I visited the prosthetics workshop of a rehabilitation clinic. They fit people who have lost the right hand below the elbow. Many give up on powered hands because choosing a grip takes too long. The clinic wants a myoelectric hand with its own camera, wrist rotation and forearm. The wearer aims at an object and tenses a muscle, the hand shapes itself for one of four grasps, and two muscle signals then close and open it.

They need about 50 a year. Their own people will fit and service it with hex keys, glue and a small press.

**Wearer.** The reference limb is slim: 63 x 59 mm oval at the elbow's axis, ending about 60 mm in front of it. The elbow must still bend to a right angle.

**Size.** No more than 460 mm from elbow axis to fingertip, 95 mm across the knuckles, and 85 mm across the forearm, for sleeves. No more than 1.2 kg in all.

**Use.** Hold 1 kg. Grip a 32 mm handle with 75 N. Close in 1.2 s. Turn the hand by 90 degrees within a second. Keep hold with the motors off.

**Accidents.** 320 N on the root of one finger, 80 N on a fingertip, and 900 N along the hanging arm, shared by four fingers.

**Must fit.** The trade's 45 mm lamination ring and quick-disconnect wrist, with its four-contact coaxial plug. That coupling slips at 3 N m, and the resting wrist must hold until then. Two standard electrodes, 27 x 18 mm, sit over the flexor and extensor muscles.

**Power and surroundings.** 7.4 V, 10 hours on a charge. Dry indoor use with sweat, IP40 under the clinic's silicone glove.

**Cost.** Parts and machining should stay under 5,000 euros an arm. Processes and suppliers are open.

# The design

## What an accident does to a knuckle

Holding 1 kg takes 10 N, against an estimated grip of 85 N. The accidents set the sizes.

- Finger root: the palm lets a handle lie 26 mm from the knuckle spindle, so 320 N x 26 mm = 8.3 N m.
- Fingertip: the longest finger's pad is about 114 mm from the spindle. The outer joint follows the knuckle and adds its share, so the effective lever is about 0.17 m and 80 N gives about 13.5 N m.

A motor that fits a finger gives about 1 N m at the knuckle. The drive must therefore lock itself, and its teeth must carry the accident.

## Where six motors, a camera and a battery can go

| Choice | Taken | Rejected | Why it loses |
|---|---|---|---|
| Digit motors | in each first segment | in the palm | The little finger's spindle is 41 mm from the wrist wall. The gearmotor is 41.8 mm long, without its shaft and bevel gears. |
| Holding the grip | worm | spur gears and a brake | Five more brakes, each for 13.5 N m. |
| Outer finger joint | tendon from the knuckle | second motor | The little finger's middle segment is 24 mm long. |
| Wrist motor | beside a hollow shaft | on the axis | It blocks the coaxial plug, so leads would twist. |
| Camera | back of the hand | palm | Object and fingers cover it. |
| Knuckle drive | one for all digits | one per finger size | Batches of 50 instead of 250 work against the cost aim. |

The camera tilts 50 degrees forward from the back of the hand. With a 120 degree lens it sees to about 20 degrees below the forearm's line, less what the knuckles hide.

## One knuckle drive, five times

A 10 mm motor with a 64:1 head points at the palm. A 1:1 bevel pair turns a worm, which climbs round a fixed 25-tooth wheel and takes the finger along. That is 1600:1. At 1 A and about 20 % efficiency, 3.05 mN m x 1600 x 0.2 = 0.98 N m. The thumb's 50:1 head gives 0.76 N m and more speed.

The lead angle is atan(0.5 / 6.3) = 4.5 degrees, below the friction angle of greased steel (about 6 degrees at a coefficient of 0.1). Accident loads should therefore stop at the worm. Its teeth lock only above a coefficient of about 0.07, so the grease must be tested under shocks.

At 13.5 N m the tooth force is 13.5 / 0.00635 = 2.1 kN. One tooth, 0.85 mm thick and 4.35 mm wide, sees about 580 MPa in shear. Bronze fails there, so the wheel is 42CrMo4 at 50 HRC. The worm's thrust puts about 150 MPa on a bronze bush flange, which yields at roughly 300 MPa.

A finger's block stands on one dowel and one M3 screw. The root load tips it about its tail: 320 N x 45 mm / 9 mm = 1.6 kN, or 320 MPa in the screw.

## Bending the fingertip without a motor

A 1.2 mm HMPE cord runs from a drum on the fixed wheel, under the motor, to a pulley at the middle joint. Radii of 5.2 and 4.75 mm turn that joint 1.09 times as far as the knuckle. With 80 N on the pad, the cord pulls 80 N x 54.6 mm / 4.75 mm = about 920 N.

The guide pin turns the cord back and sees up to twice that. Spread over the whole 3 x 12 mm pin it is 50 MPa, too much for printed nylon. A 0.5 mm steel link therefore ties guide and anchor pins to the pulley. A coil spring straightens the finger.

The thumb has no cord. It swings 95 degrees by hand, between bronze faces pressed by 650 N: 650 N x 2 faces x 4.9 mm x 0.2 = 1.3 N m.

## A wrist that rests locked

A 1 kg object 100 mm off the wrist's axis needs 1 N m. The 16 mm motor drives through 231:1 and 33/17 teeth: 5.4 mN m x 448 x 0.5 = 1.2 N m.

If the coupling's 3 N m came back through the gears, the gearhead would see 1.5 N m, two and a half times what it delivers. A sprung 2 mm pin therefore stands in a 24-hole disc on the shaft and takes 3 / 0.0125 = 240 N. A solenoid draws it while the motor turns. The price is 15 degree steps and about 0.9 degrees of play. Two 20 x 32 x 7 bearings carry the shaft.

## A forearm around a short limb

The socket ends 169 mm behind the wrist. The rotator's motor reaches 113 mm back, so the 70 mm battery overlaps it lengthwise, on the belly side. Two slit ears, 56 mm apart inside, spring out over the elbow's 63 mm and hang the arm on it.

## Materials and processes at fifty a year

| Pieces | Material | Process | What it asks |
|---|---|---|---|
| Shells, socket, finger segments | PA12 | nylon powder printing | no moulds, a socket for each wearer; pin holes reamed |
| Chassis, knuckle blocks | aluminium 7075-T6 | milling | chassis pockets with corners of 2.1 mm or more |
| Wrist ring, housing, plates | aluminium 6061-T6 | turning, milling | round seats |
| Output shaft | aluminium 7075-T6 | turning, hobbing | runout beside the teeth |
| Worm wheels | 42CrMo4 | hobbing, hardening, grinding | a ground throat |
| Gear brackets | 42CrMo4 | milling at 30 HRC | no heat treatment afterwards |
| Worms | 16MnCr5 | turning, hardening, grinding | ground thrust faces |
| Pulleys | brass | turning | one round profile |

Motors, bevel gears, bearings, coupling, slip ring, electrodes, camera, vision module and solenoid are bought.

## Leads that move

Four ways cross the wrist on sliding contacts. Each digit motor's twin lead runs over the motor, down a groove in the knuckle cover and through a slack loop to the hand board. The main switch cuts every drive.

## Building and servicing

1. Build each digit: bushes, motor, gears, block, spindle, cover, then tube, outer segment and tendon.
2. Screw wrist plug, thumb and fingers to the chassis, then hand board, camera and shells.
3. Bond ring and socket into the forearm. Slide the rotator in and fit its two screws, then board, battery and belly cover.

A finger comes off by one screw, once both hand shells, the hand board and the camera carrier are off. A tendon can be renewed without opening the knuckle. Hex keys, glue and a press don't do everything: the wrist's circlip needs pliers, the threaded inserts a hot iron, the thumb's swivel nut a 10 mm spanner and the charge socket's nut a 13 mm one. The clinic has yet to agree to these.

## Check against the brief

| Target | Verdict |
|---|---|
| 460 mm elbow to fingertip | met: 233 + 180 = 413 mm |
| 95 mm knuckles, 85 mm forearm | met: 86 and 76 mm |
| 1.2 kg | 1.03 kg estimated; to be weighed |
| Reference limb, right-angle bend | bore 63 x 59 mm, 62 mm deep, met; bend to be tested |
| Close in 1.2 s | 90 / 85 degrees per second = 1.06 s; to be tested |
| 90 degree turn in 1 s | 90 / 150 = 0.6 s; to be tested |
| 75 N grip, 1 kg | 85 N estimated; to be tested |
| 320 N root, 80 N tip | to be tested; the tip load is near the yield of the wheel's teeth and of the block under the wheel's heel, so wider teeth and a steel plate there must be worked out |
| 900 N along the arm | to be tested: 450 N on each rotator screw if they share, 900 N on the rear wrist bearing, ears and skin. So light a bearing should take only about 0.6 kN of thrust, and ears that open to 62.4 mm can slip off: a thrust bearing and a strap are to be designed |
| Hold unpowered, wrist to 3 N m | worm and pin hold on paper; to be tested |
| 10 hours | 9.6 Wh / 0.9 W = 10.7 h new, 8.6 h at 80 % capacity; to be tested, and a larger pack worked out |
| Coupling, ring, electrodes | 45 mm ring and 27.2 x 18.2 mm electrode windows, met; the bought coupling's screw pattern and four-contact plug to be checked |
| IP40 under the glove, sweat | to be tested, with sweat on coated boards and bare steel |
| 5,000 euros | not costed, quotes needed; served by the shared knuckle drive, bought gearmotors and printed shells |

Open until changed:

- A tip overload may bed the joint pin into the nylon, and the tendon must then be reset. The joint needs a metal bush.
- The little finger's seat is only 4 mm thick and near yield at 320 N. It must be thicker.

Weak spots I accept:

- A nearly straight middle finger presses with only 0.98 / 0.17 = 6 N.
- The digits have no encoders; they run by current and time.
- The bore is about 190 mm round, so a 230 mm limb needs a larger forearm.

Another miss I don't accept: the thumb's swing is set with the other hand, so the hand can't shape every grasp alone. Before release the swivel needs its own self-locking gearmotor, whose torque, room in the palm, added weight and cost are still to be worked out. The model below doesn't have this gearmotor yet; its thumb still swings by hand.

design.py (build123d, millimetres) builds the pieces and their assembly, and ends with product, the parts list, where each made piece names the folder of its shop programs. Its other words: bodies: what moves as one, the first standing still; joins: how the copies of a body hold; joints: a tree, each at 0 in the pose drawn; after: joints that move first; holds_by: the pair that keeps a setting, or hand, or load; stops: copies that meet at the end of a range; couples: gears, screws, belts and cables; springs: their two ends; cables: drawn only; order: each copy with the way it comes from, and how far; show: about six seconds of the product at work; stands: false if it is held, hung or bolted down; mounted: what a wall, door or bench holds; carries: the load of its use; yearly: how many are made in a year; spec: the ratings, loads, sizes and flows of such a product; drives: what moves each axis; tools: tool points with their payload; tolerances: datums, sizes and fits that matter, by piece. Part 1 of 4:

FILE: design.py
"""Camera-guided prosthetic hand with wrist rotator and forearm, right side."""
import functools
import math
from bisect import bisect
from itertools import accumulate

from build123d import *


# Frames. Arm: x toward the hand, z to the thumb side. Hand and digits: x toward the tips, y across, z to the back of the hand.
AXIS_HEIGHT = 47.5
BELLY_TURN = 30  # the belly cover faces down and toward the body

# ---- Forearm. Rows: x, y0, y1, z0, z1, fullness, height of the widest line
FOREARM = [(-276, -35.5, 36.5, -33.6, 37.8, 2.05, 1), (-222, -37, 37, -34, 38, 2.1, 1), (-198, -36, 37, -34, 39, 2.1, 1), (-168, -34, 36, -32, 38.5, 2.1, 1), (-140, -31, 33, -29, 35, 2.1, 1),
           (-113, -29, 30, -26, 31, 2.1, 1), (-75, -26.5, 27, -25, 27, 2.1, 0.5), (-35, -25, 25, -25, 25, 2.05, 0), (0, -24.5, 24.5, -24.5, 24.5, 2, 0)]
BELLY = [(-222, -38, 38, -36, 38, 2.1, 1), (-198, -37, 38.5, -36.5, 39, 2.1, 1), (-168, -35, 38, -35, 39, 2.1, 1), (-140, -32, 34.5, -30.5, 36, 2.1, 1),
         (-113, -29.5, 31, -27, 32, 2.1, 1), (-75, -27, 27.5, -25.5, 27.5, 2.1, 0.5), (-35, -25.5, 25.5, -25.5, 25.5, 2.05, 0), (2, -24.8, 24.8, -24.8, 24.8, 2, 0)]
ELBOW_DOME, ARM_WALL = 36, 2.2
SEAM_DEPTH, SEAM_SLOPE, SEAM_GAP = 13.2, 1.4, 0.5  # the seam's plane under the axis, and its slope in degrees
BELLY_EDGE = [(-206, -60), (-206, -6), (-193, 10), (-186, 60)]  # the cover's rear edge on that plane, which goes round the crook of the elbow
BELLY_SCREWS, BELLY_GRIP, ARM_ROOM = [(-168, 24.5), (-168, -23), (-58.5, 15.5), (-58.5, -15.5)], 2, (-216, -54)
LAMP_X, LAMP_UP, LAMP_D, LAMP_SEAT = -198, 20.5, 24, 32.5  # degrees above the back of the arm; the seat's distance from the axis
LED_D, LED_T = 14, 2.2
SOCKET_AXIS, GLUE_GAP = (3.3, 2.1), 0.1
# The socket, as large as the shell lets it be: 63 mm across the elbow, whose axis is at x = -233. Rows: x, the limb's half sizes in y and z, wall
LIMB = [(-228, 29.3, 31.7, 2), (-218, 29.3, 31, 2), (-205, 28.7, 29, 2), (-192, 27, 26.5, 2), (-171, 23.5, 22.5, 2)]
EARS = [(-264, 29.3, 30.5, 2), (-253, 28.8, 28.8, 2.5), (-247, 28.8, 28, 2.5), (-241, 28.9, 29.6, 2.4), (-235, 29.3, 31.7, 2)]  # they close to 56 mm behind the condyles and hang the arm on them
EAR_SLIT = (-239, -22, 2)  # x, y of its end, width: it frees each ear, which springs 3.2 mm out to the shell
SOCKET_DOME, RIM_R, RIM_BOND = 13, 0.9, 7  # the shell is solid that far from the scoop, and bonded there
SHELL_RIM, SOCKET_RIM = [(-269, -45), (-253, -20, 30), (-246, 12.5, 7)], [(-259, -45), (-253, 12, 7)]  # (x, y, corner radius)
SCOOP = [(-231, 14.5, 30), (-209, 19, 15), (-200, 27, 15), (-192, 45)]  # for the crook of the elbow: it clears a 70 mm upper arm at a right angle
ELECTRODE, ELECTRODE_X, ELECTRODE_FACE, ELECTRODE_SLOPE = (27, 18, 7), -190, 23.4, 13  # windows for standard 27 x 18 electrodes, over flexors and extensors
BATTERY, BATTERY_X, DECK, DECK_Z, DECK_RIBS, TAPE = (70, 35, 13), -132, (-162, -122), -1.5, (-156, -137), 1.5
PANEL_SIZE, PANEL_Z, PANEL_WALL, PANEL_X, SWITCH_X, JACK_X = (36, 16), -22.3, 1.8, -76, -84, -66  # cut-outs for the rocker switch and a 5.5 x 2.1 barrel socket
DRIVER_BOARD, DRIVER_X, DRIVER_Z, DRIVER_SCREWS = (58, 34), -91.5, 3.5, [(x, y) for x in (-25.5, 25.5) for y in (13.5, -13.5)]
DRIVER_PLUGS = {"Switch": (3, 11.5), "Battery": (15.4, 11.5), "Charge": (3.5, -11.5), "Hand": (15, -11.5), "Wrist motor": (25.4, 0), "Flexor": (2, 3.4), "Extensor": (2, -4), "Lamp": (18.6, 3),
                "Home": (18.6, -3.6)}

# ---- Wrist rotator: z along the arm from the forearm's end, x toward the motor
RING_D, RING_LENGTH, RING_BORE, RING_MOUTH, RING_MOUTH_DEPTH = 45, 51, 41.5, 42.5, 9  # the trade's 45 mm lamination ring
HOUSING_FACE, HOUSING_PLAY, HOUSING_SCREWS, HOUSING_SCREW_SUNK = -7.5, 0.06, (-19.5, -41.5), 0.25  # the rotator slides into the ring; its screws lie under the belly cover
BEARING, BEARING_Z, BEARING_SHOULDER = (20, 32, 7), (-15.5, -30.5), 29  # 6804
CLIP_SLOT, END_PLAY = 1.3, 0.05  # groove for DIN 471, 20 x 1.2
GEAR_ROOM, GEAR_ROOM_FROM, PINION_ROOM = 33, -36.1, 12
OUTBOARD_BORE, OUTBOARD_T, OUTBOARD_PLAY, OUTBOARD_RELIEF = 18.2, 2.8, 0.06, 2.1  # the plate that bears the pinion's far end passes over the shaft's gear
MODULE = 0.5
SHAFT_TEETH, PINION_TEETH, SHAFT_GEAR, PINION_FACE, PINION_HUB, PINION_Z = 33, 17, (-45, -40), 5.6, (7, 3.8), -49
PINION_JOURNAL, PINION_BORE_DEPTH, ROTATOR_SHAFT = 3.5, 6.5, 9.5  # lengths
HOME_R, MAGNET, HOME_SWITCH, HOME_GAP = 6, (2, 1), (3, 12), 1  # a magnet in the shaft's gear marks the wrist's home, thumb up
ROTATOR_CENTRES = MODULE * (SHAFT_TEETH + PINION_TEETH) / 2
# The output lock: a sprung pin stands in one of a disc's holes, so that the 3 N m which free the hand (240 N on the pin) never reach the gears
LOCK_DISC, LOCK_Z, LOCK_FLATS, LOCK_SEAT, LOCK_PLAY, LOCK_R, LOCK_HOLES, LOCK_TURN = (30, 2), -34.35, 18, 1.75, 0.15, 12.5, 24, 150
SOLENOID, SOLENOID_NOSE, LOCK_PIN, LOCK_HOLE, LOCK_STROKE = (7, 20), (4.5, 4.2), (2, 9), 2.2, 2.1
SHAFT_BORE, SHAFT_HEAD, SHAFT_FACE, SHAFT_NECK, SHAFT_SCREW_R, SHAFT_SCREW_DEPTH = 9, 23.96, -5.5, 14.6, 7.4, 8
PLATE_D, PLATE_RIM, PLATE_PILOT, PLATE_NOTCH, PLATE_SCREW_R, PLATE_SCREW_DEPTH = 41, 2, 1.5, 6.5, 18.5, 6.5
ROTATOR_MOTOR, ROTATOR_BOSS, ROTATOR_SCREW_Y, COAX_SCREW_Y, COAX_D = (16, 60), 7, 6, 7.5, 7
BAND_D, BAND_FROM, BAND_TO, BAND_NECK, BAND_BORE, BAND_FLOOR, BAND_PILOT = 43, 0.4, 10, 40.5, 38, 2, 1
COUPLING_D, COUPLING_FLOOR, CROWN_TEETH, CROWN_HEIGHT, COUPLING_BALLS_Z, PLUG_PILOT = 31, -1, 12, 1.5, 6.3, 9  # quick-disconnect wrist of the Otto Bock type
CROWN_TOOTH, CROWN_FLANK, LEAD_SLOT = (2.4, 3.6), 30, 4.2  # ratchet teeth; the slot in the chassis takes the plug's lead sideways
PLUG_SCREWS, PLUG_SCREW_SEAT, PLUG_SCREW_DEPTH = [(y, z) for y in (-9.5, 9.5) for z in (-5, 5)], 7, 7.5

# ---- Palm, in the hand's frame
PALM = [(10.4, -24, 22, -22, 22, (2.2, 2.1), 0), (14, -27.5, 25, -22.5, 23, (2.3, 2.3), -1), (22, -30.5, 28.5, -22, 23.5, (2.3, 2.8), -2), (31, -36, 30.5, -20, 24, (2.2, 3.4), -2),
        (40, -44, 34, -18, 25, (2.7, 4.5), 0), (50, -47.2, 38.5, -16.5, 28.1, (4.5, 6), 2.5), (60, -47.4, 38.8, -16, 29.5, (5.3, 6), 3), (76, -47.4, 38.8, -15, 27.6, (5.5, 6), 3)]  # fuller behind the little finger, round its worm gear
PALM_WALL, PALM_SPLIT, SHELL_GAP = 1.6, -5, 0.3
VALLEY_DEPTH, VALLEY_WIDTH, VALLEY_START, VALLEY_FULL = 4.2, 4.2, 40, 62  # the hollows between the knuckles
CAMERA_AT, CAMERA_TILT = (55.3, -6.6, 37.6), 50  # middle of the bezel's face; degrees forward from the back of the hand
MOUND, MOUND_HEIGHT, MOUND_WIDTH = (8, 44, 63), 16.5, 14.5  # x of its foot, crest and front
BEZEL_D, BEZEL_FOOT, BEZEL_OPENING, BEZEL_HEIGHT, BEZEL_SPIGOT, BEZEL_DEPTH = 21.5, 23.5, 17.5, 3.5, 20, 5.5
WINDOW_D, WINDOW_T, WINDOW_SUNK = 18.2, 1.5, 1.5
FLAT_CABLE_SLOT = (1.6, 9)
CAMERA_D, CAMERA_LENGTH, CAMERA_SUNK = 14, 11, 4  # the lens sees over the knuckles to 17 degrees under the forearm's line
SHELL_SCREWS, SHELL_SEAT = [(26, -23.5), (24, 16.3), (52.5, 15.4)], -10.5
THUMB_NOTCH = (47, 22)  # the palm cover is open behind this x and beyond this y

# ---- Chassis and what it carries
CHASSIS_TOP, CHASSIS_UNDER, WALL_X, WALL_T, WALL_HALF, WALL_TOP = -2.5, -9, 10, 5.5, 17.5, 9
LUG_T, LUG_Y, LUG_TOP, LUG_UNDER, LUG_STEP = 6, (24.5, 39), -6, -20.5, (40.3, 26)
STACK_ROOM = (48, 27.5, -8)  # the underside is relieved for the swivel's springs and nut: to this x, from this y, up to this z
CORNER_R, POCKET_R = 3.1, 2.1  # inside corners, a little over the cutters' radii
CHASSIS = [(10, 17.5), (10, -17.5), (20, -25.5), (30, -30, CORNER_R), (39, -39), (45, -43), (54, -43), (54, -29, CORNER_R), (56, -25), (56, -9, CORNER_R), (59, -5), (59, 11), (57, 19, CORNER_R),
           (57, 34), (46, 34), (42, 31, CORNER_R), (37, 31, CORNER_R), (37, 39), (31, 39), (31, 21.5, CORNER_R), (14, 21.5)]
CHASSIS_WINDOW, LANE_BACK, LANE_PLAY, DIGIT_GRIP = (20.5, 35, -19, 11), 19.8, 0.1, 3.5
LANE_PAD, LANE_PAD_T = (33, 50.5, -40, -24), 1  # under the little finger's lane, the deepest: it seats that screw and carries the dowel
BOARD_T, HAND_BOARD_Z, BOARD_BOSS = 1.2, -12.7, 4.6
HAND_BOARD = [(13, 11.5), (13, -14), (19, -19.3), (31, -19.3), (40, -33), (50, -33), (50, 11.5)]
HAND_BOARD_SCREWS = [(17.6, 0), (46, -27), (40, 7.5)]
HAND_PLUGS = {"Index": (32.3, 7.2), "Middle": (32.3, 0.9), "Ring": (32.3, -8.9), "Little": (32.3, -15.2), "Thumb": (24.5, 7.4), "Wrist": (25.6, -1.85), "Vision": (24.5, -14.2)}
CARRIER_SCREWS, CARRIER_SCREW_DEPTH, CARRIER_T, CARRIER_LEG = [(13, 14.5), (13, -14.5)], 6, 2, (37.5, -7)
VISION_BOARD, VISION_AT, VISION_SCREW = (18, 21), (25, -6.6, 13.5), 8

# ---- Digits
OPEN, TRAVEL = 12, 90  # knuckle angle when fully open, and its travel
MOTOR_Z, JOINT_Z, SKIN_Z = 12, 11, 11.6  # motor, middle joint and skin centre above the knuckle spindle
TIP_BENDS = {"Finger": 20, "Thumb": 0}  # the thumb stays straight, so that its pad faces the fingers'
SWIVEL_AT, SWING, SWING_RANGE = (29.5, 33, -14.5), 18, (-38, 57)
SWIVEL_D, SWIVEL_PITCH, SWIVEL_LENGTH, SWIVEL_THREAD, SWIVEL_FLATS, SWIVEL_BORE, SWIVEL_FLANGE = 6, 0.75, 15.2, 4.8, 5, 3.1, (13, 1.5)  # the sleeve on the thumb's block
FRICTION_D, FRICTION_T, FRICTION_PLAY, STOP_SLOT, STOP_DEPTH, DOWEL_OUT, SWIVEL_NUT = 12.5, 1.5, 0.2, 3.4, 2.2, 3.3, (10, 3)
DISCS, DISC_FITTED = 3, 0.78  # in series, set by the nut to 650 N, which holds 1.3 N m; 0.1 of wear takes an eighth of it
DIGITS = {  # spindle: its place in the hand; bent: the knuckle's angle as drawn
    "Index": dict(spindle=(59.5, 27.8, 5), bent=22, tube="Index", collar="Collar", tip="Finger"),
    "Middle": dict(spindle=(61.5, 3, 6), bent=22, tube="Long", collar="Collar", tip="Finger"),
    "Ring": dict(spindle=(58.5, -17, 6), bent=22, tube="Long", collar="Collar", tip="Finger"),
    "Little": dict(spindle=(56.5, -36, 3.5), bent=22, tube="Little", collar="Small collar", tip="Finger"),
    "Thumb": dict(spindle=None, bent=17, tube="Thumb", collar="Small collar", tip="Thumb"),
}
FINGERS = list(DIGITS)[:4]
TUBES = {"Index": (56, 8.8, 6.8, 0.6), "Long": (60, 9.4, 6.8, 0), "Little": (49.5, 8.4, 6.8, -0.5), "Thumb": (53, 8.6, 9.4, 0)}  # spindle to joint, half widths at root and joint, side shift
MIDDLES = {"Index": (34, 1.8, 0, 0), "Middle": (39, -1.2, 0, -1), "Ring": (36.5, 0.3, 0, 2), "Little": (24, 1.4, 0, 13), "Thumb": (35, 5, 3, 10)}  # length, side shift, drop, turn of the tip
MIDDLE_WIDTHS = {"Finger": (7.5, 4.6, 5.4), "Thumb": (9.4, 7, 8.2)}  # half widths at joint, neck and last knuckle
TIPS = {"Finger": (21.5, 5.5, 5.2), "Thumb": (17.5, 8.3, 6)}  # length, half width, half height
PADS = {"Finger": (6.5, 11.5, 5.2), "Thumb": (9.5, 6.8, 6.3)}  # width, start along the tip, depth of its face under the tip's axis
PAD_T, PAD_R, PAD_CURVE, PAD_SWEEP = 1.5, 3, 13, 50  # a pad curves up toward the tip's end, so that a pinch meets it square
COLLARS, COLLAR_FROM, COLLAR_TO, COLLAR_BORE = {"Collar": 19.2, "Small collar": 18}, 7.5, 12.3, 16.2
COVER_R, COVER_LIFT, COVER_W, COVER_SWEEP, COVER_FOOT, COVER_WALL = 17.2, 3.3, 16.5, 100, 4.9, 2.05
HOOD_END = 7  # the shell ends this far in front of each spindle, along the open finger
SEAM_BACK = 6.1  # from the middle joint back to the seam

# ---- Knuckle drive
WHEEL_TEETH, WHEEL_HALF, WHEEL_SIDE, WHEEL_CHAMFER, WHEEL_FLAT, WHEEL_FRONT = 25, 3, 1.35, 0.5, 4.6, 5.4  # its teeth end at WHEEL_SIDE, where the tendon's groove begins
DRUM_D, DRUM_GROOVE, DRUM_FLANGE = 9.2, 1.3, 11.2
WHEEL_HEEL, WHEEL_RELIEF, JACK_SCREW = (-2.8, -1.5), 0.2, (2.5, 4)  # a set screw lifts the wheel's relieved toe, until its heel bears on the block's floor
JACK_LEAN, JACK_LEVER, JACK_POINT, JACK_NOTCH = 25, 2.9, 2.4, (7, 5, 1.6)  # it leans forward out of the block's thick root, and takes every push on the digit's back
THROAT_DEPTH, THROAT_CENTRES, THROAT_PLAY, THROAT_TEETH = 0.45, 11.5, 0.02, range(12, 21, 2)  # hobbed that much too shallow; a two-ribbed wheel, larger than the worm, grinds the gaps beside these teeth
WORM_PRESSURE, WHEEL_SHIFT = 25, 0.2  # stout teeth: the worm locks, so they take every load on the digit
WORM_PITCH_D, WORM_LENGTH, WORM_CHAMFER, WORM_LEAD, BACKLASH = 6.3, 5, 0.6, math.pi * MODULE, 0.03
WORM_X = -(WORM_PITCH_D + MODULE * (WHEEL_TEETH + 2 * WHEEL_SHIFT)) / 2
LEAD_ANGLE = math.degrees(math.atan(MODULE / WORM_PITCH_D))
BEVEL_TEETH, BEVEL_BACK, BEVEL_TOE = 15, 5.9, 2.6  # back and front face from the cones' apex
BEVEL_BORE, BEVEL_FLAT, WORM_HEX, UPPER_JOURNAL, LEAD_IN = 2, 0.8, 2.6, 2.5, 0.3  # the worm shaft steps down, so that it slides in from below
E_CLIP, E_CLIP_SLOT = (1.5, 4, 0.4), 0.5  # DIN 6799: groove, outside, thickness
PIN_D, PRESS, RUN = 3, 0.02, 0.03
WORM_SHAFT, SPINDLE, DOWEL = 16.5, 16, 8  # lengths
BUSH_D, FLANGE_D, FLANGE_T, THRUST_PLAY, SIDE_PLAY = 4.5, 5.7, 0.5, 0.05, 0.1
BUSHES = {"Bush": (PIN_D, 2.4), "Small bush": (UPPER_JOURNAL, 3)}  # shaft, length of the seat; the small one's end bears the bevel
BRACKET_W, BRACKET_REAR, LUG_R, MOTOR_PLATE, HEAD_END, SUPPORT_T, SLOT_ENDS, SLOT_TOP, WINDOW_FRONT = 12, -13, 5.4, (-3.3, -1.3), 7.5, 2.8, (-6.6, 8), 8.1, -5
SLOT_HALF = WHEEL_HALF + SIDE_PLAY + FLANGE_T
WINDOW_HALF = WORM_LENGTH / 2 + THRUST_PLAY + FLANGE_T
SUPPORT_Z = WINDOW_HALF + SUPPORT_T
SPIGOT_D, SPIGOT_END = 11.6, 28  # a closed sleeve in the tube; 320 N on a finger's root bear on it with 5 MPa
TUBE_SCREW, TUBE_SCREW_X, TUBE_SCREW_TURN, DOG, TUBE_INSERT = (2.5, 4), 18, 30, (1.5, 0.65), 3  # its dog point clocks the tube and keeps it on
PIP_AT, PIP_RAMPS = (0.8, 6.3), (28, 45)  # where the cover snaps in; slopes on and off
LEAD_GROOVE = [(9, 21), (1.5, 21), (-1, 13), (-3.2, 8), (-5.5, 5.9), (-10.5, 2.5), (-10.5, 0), (-5.8, 0), (-3.9, 3.9), (-1.2, 5.9), (-0.5, 8), (2.6, 12), (5.5, 15.5), (9, 17)]  # in the cover's side
LEAD_GROOVE_WALL = 0.85
BLOCK_W, BLOCK_FOOT, BLOCK_TAIL, TAIL_W, CHEEK_R, CHEEK_FOOT, FORK_W, BLOCK_SCREW_X, BLOCK_DOWEL_X = 16.5, 9.5, -19, 12, 4.3, -7, 12.3, -10, -16
GEARMOTOR, GEARHEAD_LENGTH, MOTOR_NOSE = (10, 41.8), 17.2, 5.5
CORD_D, CORD_PLAY, LEAD_D, PULLEY_ROOT = 1.2, 0.2, 1, 8.3
BLOCK_NOSE, NOSE_R = [(-2.3, -BLOCK_FOOT), (-1.3, -7.5), (3.2, -7.5)], 2.5  # clear of the closed finger's collar, cover and tendon
TOGGLE, TOGGLE_SLOT, TOGGLE_POCKET = (2, 6), (4.2, 1.5), (2.5, 7.4, 2.9)  # the pin in the tendon's rear eye, the eye's slot, and the pin's pocket under the block
TENDON_RATIO = round((DRUM_D + CORD_D) / (PULLEY_ROOT + CORD_D), 2)
JOINT_PIN_D, TONGUES, TONGUE_R, JOINT_SLOT, JOINT_ROOM, PRINT_PLAY = 5, {"Finger": 10.2, "Thumb": 10.7}, 5.2, (-3.9, 2.9), 5.6, 0.25
CHEEK_ROUND = 5.75  # of the middle segment's cheeks
THUMB_FOLD = 90  # the thumb's middle joint has no tendon: it rests on its stop, and folds to a knock from behind
PULLEY_D, PULLEY_ENDS, PULLEY_RIM, ARBOR_D, PULLEY_GROOVE = 10.7, (-3.8, 2.8), 2.1, 8.4, (1.3, 1.6)  # the groove flares from its floor to the rim; the link is its other side
GUIDE_AT, GUIDE_PIN = (6.4, 2.85), (3, 12)  # from the middle joint: the pin that turns the tendon, keeps it in the pulley's groove and bears the spring's leg
ANCHOR_AT, ANCHOR_PIN, ANCHOR_WINDOW = (11.5, 0.35, 0.5), (3, 10), 4  # the pin in the tendon's front eye, which is reached from the palm side
LINK_T, LINK_BORE, LINK_EARS = 0.5, 6.5, (2.3, 3)  # a steel link ties guide and anchor pin to the pulley, and keeps the tendon's pull out of the nylon
SPRING_WIRE, SPRING_R, SPRING_TURNS, SPRING_PITCH, SPRING_LEGS, SPRING_Y = 0.7, 4.85, 5, 0.71, (6, 5), -3.4
SPRING_PRELOAD = 90  # free, it is wound that much less: 20 N mm on the straight finger, 44 N mm and 1300 MPa on the closed one
REAM_STOCK = 2 * RUN  # pin holes are printed 0.3 small and reamed to a press fit; they are drawn just under that size
TENON, TENON_PIN_X, TIP_PIN_D = (7, 4.8, 6), -4, 2
JOINT_PINS, TIP_PINS = {"Finger": 15, "Thumb": 18}, {"Finger": 10, "Thumb": 16}

# ---- Catalogue parts
ROCKER_SWITCH_L = 15  # rim length, in front of the panel
ROCKER_SWITCH_W = 10.5  # rim width
ROCKER_SWITCH_RIM = 1.5  # rim thickness
ROCKER_SWITCH_CUT_L = 13.5  # cut-out length
ROCKER_SWITCH_CUT_W = 8.5  # cut-out width
ROCKER_SWITCH_PANEL_MIN = 0.8  # thinnest panel
ROCKER_SWITCH_PANEL_MAX = 2  # thickest panel
ROCKER_SWITCH_DEPTH = 10.5  # body depth behind the panel's front, without the tabs
ROCKER_SWITCH_TILT = 11  # tilt of the rocker to either side
ROCKER_SWITCH_TAB_W = 2.8  # width of the push-on tabs
ROCKER_SWITCH_TAB_L = 6  # length of the tabs
ROCKER_SWITCH_TABS = [[0, 0], [5, 0]]  # tabs' places, x and y
EXTERNAL_CIRCLIP_T = 1.2  # ring thickness
EXTERNAL_CIRCLIP_LUG = 4  # height of the lugs, across the ring
EXTERNAL_CIRCLIP_B = 2.6  # ring's width opposite the gap
EXTERNAL_CIRCLIP_HOLE = 2  # plier holes
EXTERNAL_CIRCLIP_WIDE = 4  # width of a lug, along the ring
EXTERNAL_CIRCLIP_GROOVE = 19  # groove diameter
EXTERNAL_CIRCLIP_GAP = 3.6  # gap between the lugs, fitted
DISC_SPRING_OD = 12.5  # outside
DISC_SPRING_ID = 6.2  # inside
DISC_SPRING_T = 0.7  # thickness
DISC_SPRING_L0 = 1  # height, unloaded
DISC_SPRING_H0 = 0.3  # height of the cone, travel to flat


# ---------------------------------------------------------------- sculpted bodies
def sin(degrees):
    return math.sin(math.radians(degrees))


def cos(degrees):
    return math.cos(math.radians(degrees))


def tan(degrees):
    return math.tan(math.radians(degrees))


def section(x, y0, y1, z0, z1, n, mid, relief):
    """The outline across X at x: y0 to y1 wide at height mid, z0 to z1 high. n, above and below: 2 an ellipse, 6 nearly square. relief(x, y) lowers its top."""
    y, half, edges = (y0 + y1) / 2, (y1 - y0) / 2, []
    for high, power in zip((z1 - mid, z0 - mid), n):
        carved = relief and high > 0
        count, fine = 30 if carved else 14 if relief else 8, []
        for k in range(401):
            t = k * math.pi / 400
            across, rise = y + half * math.copysign(abs(math.cos(t)) ** (2 / power), math.cos(t)), abs(math.sin(t)) ** (2 / power) if 0 < k < 400 else 0
            fine.append(Vector(x, across, mid + (high - (relief(x, across) if carved else 0)) * rise))
        run = [0, *accumulate((b - a).length for a, b in zip(fine, fine[1:]))]
        spots = [(bisect(run, s := run[-1] * k / count) - 1, s) for k in range(1, count)]
        points = [fine[0], *(fine[i] + (fine[i + 1] - fine[i]) * ((s - run[i]) / (run[i + 1] - run[i])) for i, s in spots), fine[-1]]
        ways = [Vector(0, 0, way * high).normalized() * (run[-1] / count) for way in (1, -1)]
        edges.append(Edge.make_spline(points, ways, parameters=list(range(count + 1)), scale=False))
    return Wire(edges)


def dome(row, depth):
    """Rows that close an end over depth."""
    x, y0, y1, z0, z1, n, mid = row
    y = (y0 + y1) / 2
    return [(x + depth * (1 - math.sqrt(1 - f * f)), y + (y0 - y) * f, y + (y1 - y) * f, mid + (z0 - mid) * f, mid + (z1 - mid) * f, n, mid) for f in (0.15, 0.3, 0.45, 0.6, 0.7, 0.8, 0.87, 0.93, 0.97, 1)]


def even(rows, count):
    """Rows at even steps, on curves that pass through the given ones and never overshoot them."""
    flat = [(*r[:5], *(r[5] if isinstance(r[5], tuple) else (r[5], r[5])), r[6]) for r in rows]
    steps = [math.hypot(b[0] - a[0], max(abs(v - u) for u, v in zip(a[1:5], b[1:5]))) for a, b in zip(flat, flat[1:])]
    rates = [[(v - u) / h for u, v in zip(a, b)] for a, b, h in zip(flat, flat[1:], steps)]
    slopes = [rates[0], *([2 * p * q / (p + q) if p * q > 0 else 0 for p, q in zip(a, b)] for a, b in zip(rates, rates[1:])), rates[-1]]
    out = []
    for i in range(count):
        s, k = i * sum(steps) / (count - 1), 0
        while k < len(steps) - 1 and s > steps[k]:
            s, k = s - steps[k], k + 1
        t, h = s / steps[k], steps[k]
        r = [(1 + 2 * t) * (1 - t) ** 2 * a + t * (1 - t) ** 2 * h * p + t * t * (3 - 2 * t) * b + t * t * (t - 1) * h * q for a, b, p, q in zip(flat[k], flat[k + 1], slopes[k], slopes[k + 1])]
        out.append((*r[:5], (r[5], r[6]), r[7]))
    return out


def body(rows, wall=0, start=0, end=0, relief=None, count=16):
    """A smooth solid along X through rows; start and end: depth of a dome there. With wall: the room inside, which runs 1 past both ends."""
    if wall:
        near = [(rows[max(k - 1, 0)], rows[min(k + 1, len(rows) - 1)]) for k in range(len(rows))]
        rows = [(r[0], *(r[i] + wall * math.hypot(1, (b[i] - a[i]) / (b[0] - a[0])) * (1 if i % 2 else -1) for i in range(1, 5)), *r[5:]) for r, (a, b) in zip(rows, near)]
        rows = [(rows[0][0] - 1, *rows[0][1:]), *rows[1:-1], (rows[-1][0] + 1, *rows[-1][1:])]
    rows = [*(dome(rows[0], start) if start else rows[:1]), *rows[1:-1], *(dome(rows[-1], -end)[::-1] if end else rows[-1:])]
    return Solid.make_loft([section(*r, relief) for r in even(rows, count)])


def row(x, half, z0, z1, n, y=0):
    return (x, y - half, y + half, z0, z1, n, (z0 + z1) / 2)


def ease(x, low, high):
    t = min(max((x - low) / (high - low), 0), 1)
    return t * t * (3 - 2 * t)


def hand_back(x, y, wall=0):
    """How far the back of the hand sinks between the knuckles, less the mound that it raises behind the camera."""
    lanes = [DIGITS[name]["spindle"][1] for name in FINGERS]
    valleys = sum(math.exp(-((y - (a + b) / 2) / (VALLEY_WIDTH * (a - b) / 20)) ** 2) for a, b in zip(lanes, lanes[1:]))
    mound = ease(x, MOUND[0] + wall, MOUND[1]) * ease(x, MOUND[2] - wall, MOUND[1]) * math.exp(-abs((y - CAMERA_AT[1]) / (MOUND_WIDTH - 0.6 * wall)) ** 2.6)
    return VALLEY_DEPTH * ease(x, VALLEY_START, VALLEY_FULL) * valleys - MOUND_HEIGHT * mound


@functools.cache
def forearm_body():
    return body(FOREARM, start=ELBOW_DOME, count=28)


@functools.cache
def palm_body(wall=0):
    return body(PALM, wall, relief=functools.partial(hand_back, wall=wall), count=18)


def before_knuckles(back=0):
    """All that lies in front of the palm's edge: it follows the knuckle line, square to the open fingers above, clear of the closed ones below."""
    edge = [(HOOD_END * cos(OPEN) + 45 * sin(OPEN), 45 * cos(OPEN) - HOOD_END * sin(OPEN)), (HOOD_END * cos(OPEN), -HOOD_END * sin(OPEN)), (4.3, -5.3), (-3, -9), (-3, -40), (60, -40), (60, 45)]
    places = [DIGITS[name]["spindle"] for name in FINGERS]
    places = [(places[0][0] - 1, 55, places[0][2]), *places, (places[-1][0] - 2, -60, places[-1][2])]
    return Solid.make_loft([Wire.make_polygon([(x + u - back, y, z + v) for u, v in edge]) for x, y, z in places], ruled=True)


def tube_body(kind):
    length, root, end, shift = TUBES[kind]
    waist = max(end + 0.5, 0.62 * end + 0.38 * root) - (1.4 if kind == "Thumb" else 0)
    return body([row(COLLAR_TO + 0.1, root - 0.4, 2.8, 20.8, 2.1), row(18, root, 2.6, 21.1, 2.1, shift / 2), row(27, (2 * root + waist) / 3, 3, 20.9, 2.2, shift), row(min(39, length - 12), waist, 3.9, 20.2, 2.4, shift),
                 row(length - SEAM_BACK, end, 4.4, 19 if length > 55 else 19.5, 2.9), row(length, end - 0.3, 4.6, 18.1, 3)], count=10)


def middle_body(name):
    length, shift, drop, _ = MIDDLES[name]
    joint, neck, last = MIDDLE_WIDTHS[DIGITS[name]["tip"]]
    high = TIPS[DIGITS[name]["tip"]][2]
    rear = -SEAM_BACK + (0 if name == "Thumb" else 0.3)  # the thumb's cheeks bear on the seam
    stations = [(rear, joint - 0.7, 6.5, 7.4, 3.1), (0, joint, 6.6, 7.4, 3.4), (5.5, joint - 0.3, 6.4, 7, 3), (0.42 * length, neck + 0.7, high + 0.3, high + 0.5, 2.5),
                (0.64 * length, neck, high - 0.2, high - 0.1, 2.4), (length - 4.5, last, high + 0.3, high + 0.5, 2.7), (length + 2, last - 0.9, high - 0.2, high - 0.2, 2.5)]
    along = lambda x: max(x - 4, 0) / (length - 4)
    return body([row(x, half, -below - drop * along(x), above - drop * along(x), n, shift * along(x)) for x, half, below, above, n in stations], count=14)


def tip_body(kind):
    length, half, high = TIPS[kind]
    fall = lambda x: -(x - 1) * tan(TIP_BENDS[kind])
    stations = [(0.2, 0.9, 0.96), (3.5, 0.98, 1.04), (0.42 * length, 1, 0.98), (length - 7.5, 0.97, 0.9)]
    rows = [row(x, half * wide, fall(x) - high * tall, fall(x) + high * tall, 2.5) for x, wide, tall in stations]
    return body(rows + [row(length, 0.88 * half, fall(length - 3) - 0.78 * high, fall(length - 3) + 0.78 * high, 2.4)], end=5, count=16)


def cover_body(width, crown, foot, past=0):
    """The round back of a knuckle: one arch, swept round the gears and run on to the collar."""
    with BuildPart() as cover:
        with BuildSketch(Plane.YZ) as arch:
            with Locations((0, COVER_LIFT + crown - width / 2)):
                Circle(width / 2)
            with Locations((0, foot)):
                Rectangle(width, COVER_LIFT + crown - width / 2 - foot, align=(Align.CENTER, Align.MIN))
            with Locations((0, foot)):
                Rectangle(2 * width, width, align=(Align.CENTER, Align.MAX), mode=Mode.SUBTRACT)
        extrude(arch.sketch, COLLAR_FROM - 0.2 + past)
        revolve(arch.sketch, Axis((0, 0, COVER_LIFT), (0, -1, 0)), COVER_SWEEP + 5 * past)
    return cover.part


# ---------------------------------------------------------------- frames
ARM = Pos(0, 0, AXIS_HEIGHT)
HAND = ARM * Rot(90, 0, 0)
CAMERA = Pos(*CAMERA_AT) * Rot(0, CAMERA_TILT, 0)
SWIVEL = Location(Plane(SWIVEL_AT, x_dir=(0, sin(SWING), -cos(SWING)), z_dir=(-1, 0, 0)))
BELLY_FRAME = Rot(BELLY_TURN, 0, 0)
SEAM = BELLY_FRAME * Pos(0, 0, -SEAM_DEPTH) * Rot(0, -SEAM_SLOPE, 0)
LAMP = Pos(LAMP_X, 0, 0) * Rot(90 - LAMP_UP, 0, 0) * Pos(0, 0, LAMP_SEAT)
ELECTRODES = [Pos(ELECTRODE_X, *SOCKET_AXIS) * Rot(turn, 0, 0) * Pos(0, 0, ELECTRODE_FACE) * Rot(0, ELECTRODE_SLOPE, 0) for turn in (180, 0)]
WRIST = ARM * BELLY_FRAME * Location(Plane((0, 0, 0), x_dir=(0, 0, 1), z_dir=(1, 0, 0)))
ROTATOR = WRIST * Pos(ROTATOR_CENTRES, 0, -RING_LENGTH - PLATE_RIM)
DRIVER = BELLY_FRAME * Pos(DRIVER_X, 0, DRIVER_Z) * Rot(180, 0, 0)
PANEL = BELLY_FRAME * Pos(0, 0, PANEL_Z) * Rot(180, 0, 0)
ALONG_X, ALONG_Y, FLIP = Rot(0, 90, 0), Rot(-90, 0, 0), Rot(180, 0, 0)  # turn a piece's z that way
BASE, TOP = (Align.CENTER, Align.CENTER, Align.MIN), (Align.CENTER, Align.CENTER, Align.MAX)


def block_frame(name):
    """At the knuckle spindle, fixed to the knuckle block."""
    return HAND * (SWIVEL * Pos(-BLOCK_SCREW_X, 0, BLOCK_FOOT) if name == "Thumb" else Pos(*DIGITS[name]["spindle"]))


def first_frame(name):
    return block_frame(name) * Rot(0, DIGITS[name]["bent"], 0)


def joint_angle(name):
    return TENDON_RATIO * (DIGITS[name]["bent"] - OPEN) if name in FINGERS else 0


def joint_frame(name):
    """At the middle joint, fixed to the first segment."""
    return first_frame(name) * Pos(TUBES[DIGITS[name]["tube"]][0], 0, JOINT_Z)


def middle_frame(name):
    return joint_frame(name) * Rot(0, joint_angle(name), 0)


def tip_seat(name):
    length, shift, drop, turn = MIDDLES[name]
    return Pos(length, shift, -drop) * Rot(0, 0, turn)


def tip_frame(name):
    return middle_frame(name) * tip_seat(name)


def worm_turn(name):
    return WHEEL_TEETH * DIGITS[name]["bent"] + 180


def worm_frame(name):
    return first_frame(name) * Pos(WORM_X, 0, 0) * Rot(0, 0, worm_turn(name))


def motor_frame(name):
    """On the gearhead's face; z runs out along its shaft."""
    return first_frame(name) * Pos(MOTOR_PLATE[1], 0, MOTOR_Z) * Rot(0, -90, 0)


def rotor_frame(name):
    return motor_frame(name) * Rot(0, 0, -worm_turn(name))


def pad_seat(kind):
    """Where the pad's face starts."""
    return Pos(1, 0, 0) * Rot(0, TIP_BENDS[kind], 0) * Pos(PADS[kind][1], 0, -PADS[kind][2])


def ring_of(radius, count, start=0):
    return [(radius * cos(start + 360 * k / count), radius * sin(start + 360 * k / count)) for k in range(count)]


# ---------------------------------------------------------------- shapes that several pieces share
def turned(profile):
    """A solid of revolution about Z through (radius, z)."""
    with BuildPart() as part:
        with BuildSketch(Plane.XZ):
            Polygon(*profile, align=None)
        revolve(axis=Axis.Z)
    return part.part


def broken(profile):
    """A profile of (radius, z) or (radius, z, chamfer), with its chamfers worked in."""
    out = []
    for k, (r, z, *size) in enumerate(profile):
        if not size:
            out.append((r, z))
            continue
        for other in (profile[k - 1], profile[(k + 1) % len(profile)]):
            far = math.hypot(other[0] - r, other[1] - z)
            out.append((r + (other[0] - r) * size[0] / far, z + (other[1] - z) * size[0] / far))
    return out


def flank_angle(teeth, radius, pressure=20, shift=0):
    """Half the angle that an involute tooth takes up at this radius, in degrees."""
    pitch = MODULE * teeth / 2
    involute = lambda a: math.tan(a) - a
    thick, here = MODULE * (math.pi / 2 + 2 * shift * tan(pressure)) - BACKLASH, math.acos(min(pitch * cos(pressure) / radius, 1))
    return math.degrees(thick / (2 * pitch) + involute(math.radians(pressure)) - involute(here))


def gear_face(teeth, turn=0, pressure=20, shift=0, shallow=0):
    """The outline of a spur gear with a tooth on +X; shallow: how far the hob stays above its full depth."""
    pitch = MODULE * teeth / 2
    root, tip = pitch + (shift - 1.25) * MODULE + shallow, pitch + (shift + 1) * MODULE
    base = max(pitch * cos(pressure), root)
    edges = []
    for k in range(teeth):
        at = lambda r, side, step=0: Vector(r, 0).rotate(Axis.Z, turn + 360 * (k + step) / teeth + side * flank_angle(teeth, r, pressure, shift + shallow / MODULE))
        edges += [Edge.make_three_point_arc(at(base, -1), at(pitch, -1), at(tip, -1)), Edge.make_line(at(tip, -1), at(tip, 1)),
                  Edge.make_three_point_arc(at(tip, 1), at(pitch, 1), at(base, 1)), Edge.make_line(at(root, 1), at(root, -1, 1))]
        if base > root:
            edges += [Edge.make_line(at(base, 1), at(root, 1)), Edge.make_line(at(root, -1), at(base, -1))]
    return Face(Wire(edges))


def rounded_outline(corners):
    """A face through (x, y) or (x, y, corner radius)."""
    with BuildSketch() as outline:
        Polygon(*[c[:2] for c in corners], align=None)
        for x, y, *radius in corners:
            if radius:
                fillet(outline.vertices().sort_by_distance((x, y, 0))[0], radius[0])
    return outline.sketch


def two_flats(d, across):
    """A round with two flats, square to X."""
    with BuildSketch() as shape:
        Circle(d / 2)
        Rectangle(across, 2 * d, mode=Mode.INTERSECT)
    return shape.sketch


# ---------------------------------------------------------------- knuckle drive, the same in all five digits
DRUM_Y, DRUM_R = WHEEL_SIDE + DRUM_GROOVE / 2, (DRUM_D + CORD_D) / 2  # the tendon's middle on the drum
TOGGLE_AT = (-DRUM_R, DRUM_Y, TOGGLE_POCKET[2] - TOGGLE[0] / 2 - BLOCK_FOOT)
JACK_SEAT = Rot(0, JACK_LEAN, 0) * Pos(JACK_LEVER, 0, -JACK_POINT - JACK_SCREW[1]) * FLIP  # the set screw's outer end; z points outward


def block_profile():
    """Side view of the knuckle block: the floor is the stop at both ends of the travel."""
    with BuildSketch() as side:
        with BuildLine():
            rear = PolarLine((0, 0), CHEEK_R, 125, mode=Mode.PRIVATE) @ 1
            front = PolarLine((0, 0), CHEEK_R, -15, mode=Mode.PRIVATE) @ 1
            ThreePointArc(front, (0, CHEEK_R), rear)
            Polyline(rear, (CHEEK_FOOT, 0.3), (CHEEK_FOOT, -WHEEL_FLAT), (BLOCK_TAIL, -WHEEL_FLAT), (BLOCK_TAIL, -BLOCK_FOOT), *BLOCK_NOSE, front)
        make_face()
        for corner, radius in (((CHEEK_FOOT, 0.3), 2), ((CHEEK_FOOT, -WHEEL_FLAT), CORNER_R), (BLOCK_NOSE[1], CORNER_R), (BLOCK_NOSE[2], NOSE_R)):
            fillet(side.vertices().sort_by_distance((*corner, 0))[0], radius)
    return side.sketch


def block_plan():
    """Plan of the knuckle block: full width at the cheeks, a narrow round tail."""
    half, tail = BLOCK_W / 2, TAIL_W / 2
    return rounded_outline([(6, -half), (6, half), (CHEEK_FOOT - 2, half), (CHEEK_FOOT - 4.5, tail, 5), (BLOCK_TAIL, tail, 5), (BLOCK_TAIL, -tail, 5), (CHEEK_FOOT - 4.5, -tail, 5), (CHEEK_FOOT - 2, -half)])


def make_knuckle_block():
    side, plan = block_profile(), block_plan()
    with BuildPart() as block:
        extrude(Plane.XZ * side, BLOCK_W / 2, both=True)
        extrude(plan, BLOCK_FOOT + 1, both=True, mode=Mode.INTERSECT)
        with Locations((0, 0, -WHEEL_FLAT)):
            Box(30, FORK_W, 10, align=BASE, mode=Mode.SUBTRACT)
        with Locations(ALONG_Y):
            Hole((PIN_D - PRESS) / 2)
        with Locations((BLOCK_SCREW_X, 0, 0)):
            Hole(3 / 2)  # M3
        with Locations((BLOCK_DOWEL_X, 0, 0)):
            Hole((PIN_D - PRESS) / 2)  # for an m6 dowel
        with Locations(JACK_SEAT):
            Hole(JACK_SCREW[0] / 2)  # M2.5
        with BuildSketch(Plane.XY.offset(-BLOCK_FOOT)):  # the tendon runs straight up from its eye to the drum
            with Locations(TOGGLE_AT[:2]):
                SlotOverall(*TOGGLE_SLOT)
        extrude(amount=BLOCK_FOOT, mode=Mode.SUBTRACT)
        with BuildSketch(Plane.XY.offset(-BLOCK_FOOT)):
            with Locations(TOGGLE_AT[:2]):
                SlotOverall(TOGGLE_POCKET[1], TOGGLE_POCKET[0], rotation=90)
        extrude(amount=TOGGLE_POCKET[2], mode=Mode.SUBTRACT)
    return block.part


def bracket_profile():
    """Side view of the gear bracket: two worm supports, the upper with a gusset, the motor plate and the lug, whose flanks lie on the block's floor at the ends of the travel."""
    top, under, closed, midway = MOTOR_Z + BRACKET_W / 2, MOTOR_Z - BRACKET_W / 2, OPEN + TRAVEL, OPEN + TRAVEL / 2
    heel = (WHEEL_FLAT - SUPPORT_Z * cos(OPEN)) / sin(OPEN)
    throat = (WHEEL_FLAT + under * cos(closed)) / sin(closed)
    corner = WHEEL_FLAT / cos(TRAVEL / 2)
    return rounded_outline([(BRACKET_REAR, -SUPPORT_Z), (heel, -SUPPORT_Z), (corner * sin(midway), -corner * cos(midway), LUG_R), (throat, under, 1.6),
                            (SPIGOT_END, under), (SPIGOT_END, top), (MOTOR_PLATE[0], top), (MOTOR_PLATE[0], SLOT_TOP, 1.6), (SLOT_ENDS[0], SUPPORT_Z, 1.6), (BRACKET_REAR, SUPPORT_Z), (BRACKET_REAR, WINDOW_HALF),
                            (WINDOW_FRONT, WINDOW_HALF, 1.6), (WINDOW_FRONT, -WINDOW_HALF, 1.6), (BRACKET_REAR, -WINDOW_HALF)])


TUBE_SCREW_SEAT = Pos(TUBE_SCREW_X, 0, MOTOR_Z) * Rot(180 - TUBE_SCREW_TURN, 0, 0) * Pos(0, 0, SPIGOT_D / 2)  # on the spigot's palm side, beside the tendon; z points outward
DOG_HOLE = DOG[0] + 0.1


def make_gear_bracket():
    side, half = bracket_profile(), BRACKET_W / 2
    with BuildPart() as bracket:
        extrude(Plane.XZ * side, half, both=True)
        with BuildSketch(Plane.YZ.offset(MOTOR_PLATE[0] - 1)):  # round head
            with Locations((0, MOTOR_Z)):
                Rectangle(2 * BRACKET_W, BRACKET_W, align=(Align.CENTER, Align.MIN))
                Circle(half, mode=Mode.SUBTRACT)
        extrude(amount=SPIGOT_END - MOTOR_PLATE[0] + 2, mode=Mode.SUBTRACT)
        with BuildSketch(Plane.YZ.offset(HEAD_END)):  # spigot for the motor tube
            with Locations((0, MOTOR_Z)):
                Rectangle(2 * BRACKET_W, 2 * BRACKET_W)
                Circle(SPIGOT_D / 2, mode=Mode.SUBTRACT)
        extrude(amount=SPIGOT_END, mode=Mode.SUBTRACT)
        with BuildSketch():  # round back of the worm supports
            with Locations((BRACKET_REAR + half, 0)):
                Rectangle(BRACKET_W, 2 * BRACKET_W, align=(Align.MAX, Align.CENTER))
                Circle(half, mode=Mode.SUBTRACT)
        extrude(amount=SUPPORT_Z + 1, both=True, mode=Mode.SUBTRACT)
        with BuildSketch(Plane.XY.offset(SLOT_TOP)):  # slot for the wheel
            with Locations((sum(SLOT_ENDS) / 2, 0)):
                RectangleRounded(SLOT_ENDS[1] - SLOT_ENDS[0], 2 * SLOT_HALF, POCKET_R)
        extrude(amount=-20, mode=Mode.SUBTRACT)
        with Locations(Pos(SPIGOT_END, 0, MOTOR_Z) * ALONG_X):
            CounterBoreHole(MOTOR_NOSE / 2, GEARMOTOR[0] / 2 + 0.05, SPIGOT_END - MOTOR_PLATE[1], SPIGOT_END - MOTOR_PLATE[0])  # M5.5 x 0.5 for the gearhead's nose
        with Locations(ALONG_Y, Pos(WORM_X, 0, 0)):
            Hole(BUSH_D / 2)
        with Locations(Pos(PIP_AT[0], 0, PIP_AT[1]) * ALONG_Y):
            Hole(1)
        with Locations(TUBE_SCREW_SEAT):
            Hole(DOG_HOLE / 2, 2)
    return bracket.part


def make_bush(name):
    """Pressing closes its bore by 0.02, so it is sized once it is in the bracket."""
    shaft, length = BUSHES[name]
    bore, seat, end = (shaft + RUN) / 2, (BUSH_D + PRESS) / 2, FLANGE_T + length
    return turned(broken([(bore, 0, LEAD_IN), (FLANGE_D / 2, 0), (FLANGE_D / 2, FLANGE_T), (seat, FLANGE_T), (seat, end, LEAD_IN), (bore, end, LEAD_IN / 2)]))


def wheel_cut():
    """What is milled off the wheel: the heel that bears on the block's floor, the relieved toe, and the front, where no teeth are needed."""
    toe = WHEEL_FLAT - WHEEL_RELIEF
    return [(-8, WHEEL_FLAT), (WHEEL_HEEL[0], WHEEL_FLAT), (WHEEL_HEEL[1], toe), (3.4, toe), (WHEEL_FRONT, 1.4), (WHEEL_FRONT, -8)]


def wheel_notch():
    """The notch in the wheel's toe, whose face is square to the set screw."""
    with BuildSketch() as notch:
        with Locations(Rot(0, 0, JACK_LEAN) * Pos(JACK_LEVER - JACK_SCREW[0] / 2 - JACK_NOTCH[2], JACK_POINT)):
            RectangleRounded(*JACK_NOTCH, align=Align.MIN)
    return notch.sketch


WHEEL_TIP = MODULE * (WHEEL_TEETH / 2 + 1 + WHEEL_SHIFT)

def throat(points=3):
    """The grinding wheel's four flanks, as (radius, z) about its axis."""
    radii, pitch = [WHEEL_TIP + 0.1 - (2.25 * MODULE + 0.1) * k / (points - 1) for k in range(points)], 360 / WHEEL_TEETH
    place = lambda r, tooth, side: (THROAT_CENTRES - r * cos(a := tooth * pitch + side * (flank_angle(WHEEL_TEETH, r, WORM_PRESSURE, WHEEL_SHIFT) - math.degrees(THROAT_PLAY / r))), r * sin(a))
    return [[place(r, tooth, side) for r in radii[::side]] for tooth, side in ((-1, 1), (0, -1), (0, 1), (1, -1))]


def throat_frames():
    """Its axis, at the worm's lead angle."""
    return [Rot(0, 0, 360 * k / WHEEL_TEETH) * Pos(THROAT_CENTRES, 0, 0) * Rot(90 - LEAD_ANGLE, 0, 0) for k in THROAT_TEETH]


def make_worm_wheel():
    """Throated, and lapped with its worm, which then bears on a line 2.7 long: 940 MPa on one tooth in a full grip, and 2750 at the finger's static limit."""
    twist = lambda z: math.degrees(z * tan(LEAD_ANGLE) / (MODULE * WHEEL_TEETH / 2))
    ends = [Pos(0, 0, z) * gear_face(WHEEL_TEETH, twist(z), WORM_PRESSURE, WHEEL_SHIFT, THROAT_DEPTH) for z in (-WHEEL_HALF, WHEEL_SIDE)]
    edge = turned([(WHEEL_TIP - WHEEL_CHAMFER - 0.2, -WHEEL_HALF - 0.2), (WHEEL_TIP + 0.2, -WHEEL_HALF - 0.2), (WHEEL_TIP + 0.2, -WHEEL_HALF + WHEEL_CHAMFER + 0.2)])
    flange, notch = WHEEL_SIDE + DRUM_GROOVE, wheel_notch()
    drum = turned([(0, 0), (DRUM_D / 2, 0), (DRUM_D / 2, flange), (DRUM_FLANGE / 2, flange), (DRUM_FLANGE / 2, WHEEL_HALF), (0, WHEEL_HALF)])
    with BuildPart() as gash:
        with BuildSketch(Plane.XZ):
            with BuildLine():
                flanks = throat()
                for flank, following in zip(flanks, flanks[1:]):
                    ThreePointArc(*flank)
                    Line(flank[-1], following[0])
                ThreePointArc(*flanks[-1])
                Polyline(flanks[-1][-1], (1, flanks[-1][-1][1]), (1, flanks[0][0][1]), flanks[0][0])
            make_face()
        revolve(axis=Axis.Z)
    with BuildPart() as wheel:
        loft(ends, ruled=True)
        add(edge, mode=Mode.SUBTRACT)  # chamfer, clear of the slot's corner
        for place in throat_frames():
            with Locations(place):
                add(gash.part, mode=Mode.SUBTRACT)
        add(drum)  # the tendon's
        with BuildSketch():
            Polygon(*wheel_cut(), (8, -8), (8, 8), (-8, 8), align=None)
            add(notch)
        extrude(amount=2 * WHEEL_HALF, both=True, mode=Mode.SUBTRACT)
        Hole((PIN_D + PRESS) / 2)  # slides on the spindle; heel and set screw take the torque
    return wheel.part


WORM_TIP, WORM_ROOT, WORM_BORE = WORM_PITCH_D / 2 + MODULE, WORM_PITCH_D / 2 - 1.25 * MODULE, WORM_HEX + 0.04
WORM_PROFILE = broken([(1, -WORM_LENGTH / 2), (WORM_TIP, -WORM_LENGTH / 2, WORM_CHAMFER), (WORM_TIP, WORM_LENGTH / 2, WORM_CHAMFER), (1, WORM_LENGTH / 2)])


def worm_gap(radius):
    """Width of the worm's groove at a radius."""
    return WORM_LEAD / 2 + BACKLASH + 2 * (radius - WORM_PITCH_D / 2) * tan(WORM_PRESSURE)


def make_worm():
    blank, out = turned(WORM_PROFILE), WORM_TIP + 0.15
    with BuildPart() as groove:
        with BuildSketch(Plane.XZ):
            Polygon((WORM_ROOT, -worm_gap(WORM_ROOT) / 2), (out, -worm_gap(out) / 2), (out, worm_gap(out) / 2), (WORM_ROOT, worm_gap(WORM_ROOT) / 2), align=None)
        sweep(path=Edge.make_helix(WORM_LEAD, WORM_LEAD, WORM_PITCH_D / 2), is_frenet=True)
    with BuildPart() as worm:
        add(blank, rotation=(0, 0, 90))
        for turn in range(-2, 2):
            with Locations((0, 0, turn * WORM_LEAD)):
                add(groove.part, mode=Mode.SUBTRACT)
        with BuildSketch():
            RegularPolygon(WORM_BORE / 2, 6, major_radius=False)
        extrude(amount=WORM_LENGTH, both=True, mode=Mode.SUBTRACT)
        with Locations(Pos(0, 0, -WORM_LENGTH / 2) * FLIP):
            CounterSinkHole(1, WORM_HEX / 2 + LEAD_IN, 1, 90)
    return worm.part


HEX_END, BEVEL_SEAT, WORM_SHAFT_END = WORM_LENGTH / 2 - 0.1, MOTOR_Z - BEVEL_BACK, WORM_SHAFT - SUPPORT_Z  # the hexagon finds the worm before the flat finds the bevel
E_CLIP_Z = MOTOR_Z - BEVEL_TOE
WORM_SHAFT_PROFILE = broken([(0, -SUPPORT_Z), (PIN_D / 2, -SUPPORT_Z, LEAD_IN), (PIN_D / 2, HEX_END, 0.2), (UPPER_JOURNAL / 2, HEX_END), (UPPER_JOURNAL / 2, BEVEL_SEAT, 0.2), (BEVEL_BORE / 2, BEVEL_SEAT),
                             (BEVEL_BORE / 2, WORM_SHAFT_END, LEAD_IN), (0, WORM_SHAFT_END)])


def make_worm_shaft():
    """From below: journal, hexagon for the worm, journal, the bevel's seat with a flat, and the groove of its clip. Both gears sit dry."""
    with BuildPart() as shaft:
        add(turned(WORM_SHAFT_PROFILE))
        with BuildSketch():
            Circle(PIN_D)
            RegularPolygon(WORM_HEX / 2, 6, major_radius=False, mode=Mode.SUBTRACT)
        extrude(amount=HEX_END, both=True, mode=Mode.SUBTRACT)
        with Locations((BEVEL_FLAT + 1, 0, BEVEL_SEAT)):
            Box(2, PIN_D, WORM_SHAFT, align=BASE, mode=Mode.SUBTRACT)
        with BuildSketch(Plane.XY.offset(E_CLIP_Z - THRUST_PLAY)):
            Circle(PIN_D)
            Circle(E_CLIP[0] / 2, mode=Mode.SUBTRACT)
        extrude(amount=E_CLIP_SLOT, mode=Mode.SUBTRACT)
    return shaft.part


def make_bevel():
    """Mitre gear with its apex at the origin and a tooth on +X. It slides onto its shaft, and the flat drives it."""
    cone = MODULE * BEVEL_TEETH / 2 / sin(45)
    virtual, rim = BEVEL_TEETH / cos(45), []
    for k in range(BEVEL_TEETH):
        heights = (-1.25 * MODULE, -0.3, 0.1, MODULE)
        for side, high in [(-1, h) for h in heights] + [(1, h) for h in heights[::-1]]:
            turn, spread = 360 * k / BEVEL_TEETH + side * flank_angle(virtual, cone + high) / cos(45), math.tan(math.pi / 4 + math.atan(high / cone))
            rim.append((spread * cos(turn), spread * sin(turn), -1))
    blank = turned([(0, -BEVEL_BACK), (3, -BEVEL_BACK), (3, -4.5), (4.2, -3.3), (3.5, -BEVEL_TOE), (0, -BEVEL_TOE)])
    with BuildPart() as gear:
        add(Solid.make_loft([Wire.make_polygon([Vector(p) * depth for p in rim]) for depth in (2, BEVEL_BACK + 1)], ruled=True))
        add(blank, mode=Mode.INTERSECT)
        with BuildSketch():
            Circle((BEVEL_BORE + RUN) / 2)
            with Locations((BEVEL_FLAT + RUN / 2, 0)):
                Rectangle(1, BEVEL_BORE, align=(Align.MIN, Align.CENTER), mode=Mode.SUBTRACT)
        extrude(amount=-BEVEL_BACK, mode=Mode.SUBTRACT)
        with Locations(Pos(0, 0, -BEVEL_BACK) * FLIP):
            CounterSinkHole(0.7, BEVEL_BORE / 2 + 0.1, 1, 90)
    return gear.part


def make_gearmotor():
    radius, length = GEARMOTOR[0] / 2, GEARMOTOR[1]
    with BuildPart() as case:
        Cylinder(radius, length, align=TOP)
        chamfer(case.edges(), 0.3)
        with BuildSketch(Plane.XY.offset(-GEARHEAD_LENGTH)):  # joint of gearhead and motor
            Circle(radius)
            Circle(radius - 0.3, mode=Mode.SUBTRACT)
        extrude(amount=0.4, mode=Mode.SUBTRACT)
        Cylinder(MOTOR_NOSE / 2, MOTOR_PLATE[1] - MOTOR_PLATE[0], align=BASE)
        Hole(1.03, 5)
        Cylinder(1.03, 3, align=BASE, mode=Mode.SUBTRACT)
        with Locations((0, 2.5, -length), (0, -2.5, -length)):
            Box(1.2, 0.3, 1.2, align=TOP)  # terminals
    return case.part


def make_gearmotor_shaft():
    out = MOTOR_PLATE[1] - WORM_X - BEVEL_TOE
    with BuildPart() as shaft:
        with Locations((0, 0, out)):
            Cylinder(BEVEL_BORE / 2, out + 4.9, align=TOP)
        chamfer(shaft.edges().sort_by(Axis.Z)[-1], 0.15)
        with Locations((BEVEL_FLAT + 1, 0, out)):
            Box(2, 2, BEVEL_BACK - BEVEL_TOE, align=TOP, mode=Mode.SUBTRACT)
    return shaft.part


def make_knuckle_cover():
    outside = cover_body(COVER_W, COVER_R, COVER_FOOT)
    room = cover_body(COVER_W - 2 * COVER_WALL, COVER_R - COVER_WALL + 0.2, COVER_LIFT + 0.5, 1)
    side = COVER_W / 2 - COVER_WALL
    with BuildPart() as channel:  # leads the motor's wires down the bracket's side, away from the gears, and out near the spindle
        add(cover_body(COVER_W - 2 * LEAD_GROOVE_WALL, COVER_R - LEAD_GROOVE_WALL, COVER_LIFT + 0.3, 1))
        with BuildSketch(Plane.XZ.offset(LEAD_D)):
            Polygon(*LEAD_GROOVE, align=None)
        extrude(amount=COVER_W, dir=(0, 1, 0), mode=Mode.INTERSECT)
    with BuildPart() as pip:  # snaps into the bracket: a ramp below, a steeper one above
        with Locations(Pos(0, side + 0.2, 0) * ALONG_Y):
            Cylinder(0.93, 0.9, align=TOP)
        split(bisect_by=Plane((0, side, -1), z_dir=(0, cos(PIP_RAMPS[0]), sin(PIP_RAMPS[0]))))
        split(bisect_by=Plane((0, side, 1.15), z_dir=(0, cos(PIP_RAMPS[1]), -sin(PIP_RAMPS[1]))))
    with BuildPart() as cover:
        add(outside)
        add([room, channel.part], mode=Mode.SUBTRACT)
        with Locations(ALONG_Y):
            Hole(COVER_FOOT - 0.1)  # clear of the block's cheeks
        with Locations((0, 0, 0)):
            Box(-2 * BRACKET_REAR - 8, COVER_W - 2 * COVER_WALL, 2 * SUPPORT_Z + 2, mode=Mode.SUBTRACT)
        with Locations((PIP_AT[0], 0, PIP_AT[1])):
            add([pip.part, mirror(pip.part, Plane.XZ, mode=Mode.PRIVATE)])
    return cover.part


def collar_beads(name):
    """The collar's outside, as (start, crest, end) of two beads along z."""
    radius, half = COLLARS[name] / 2, (COLLAR_TO - COLLAR_FROM) / 2
    return [((radius - 0.35, z), (radius, z + half / 2), (radius - 0.35, z + half)) for z in (0, half)]


def make_collar(name):
    beads = collar_beads(name)
    with BuildPart() as collar:
        with BuildSketch(Plane.XZ):
            with BuildLine():
                for bead in beads:
                    ThreePointArc(*bead)
                Polyline(beads[1][2], (COLLAR_BORE / 2, beads[1][2][1]), (COLLAR_BORE / 2, 0), beads[0][0])
            make_face()
        revolve(axis=Axis.Z)
    return collar.part


# ---------------------------------------------------------------- finger segments
PULLEY_Y, PULLEY_R = PULLEY_ENDS[1] - PULLEY_RIM / 2, (PULLEY_ROOT + CORD_D) / 2  # the tendon's middle on the pulley
GUIDE_R = (GUIDE_PIN[0] + CORD_D) / 2
SPRING_END_Y = SPRING_Y + SPRING_PITCH * SPRING_TURNS
SPRING_DROP = math.degrees(math.asin((SPRING_R + (SPRING_WIRE + GUIDE_PIN[0]) / 2) / math.hypot(*GUIDE_AT)) - math.atan2(GUIDE_AT[1], GUIDE_AT[0]))  # the moving leg passes under the guide pin
SPRING_ANGLE = round(joint_angle("Index") + SPRING_DROP, 1)  # between the legs, as drawn
GUIDE, ANCHOR = Pos(GUIDE_AT[0], 0, GUIDE_AT[1]), Pos(*ANCHOR_AT)
LINK_Y, LINK_PINS = PULLEY_ENDS[1] - LINK_T, [(x, -z) for x, z in (GUIDE_AT, ANCHOR_AT[::2])]


def tendon_at(x, length):
    """The tendon's straight run from the top of the drum to the underside of the pulley."""
    return Vector(x, DRUM_Y + (PULLEY_Y - DRUM_Y) * x / length, DRUM_R + (JOINT_Z - PULLEY_R - DRUM_R) * x / length)
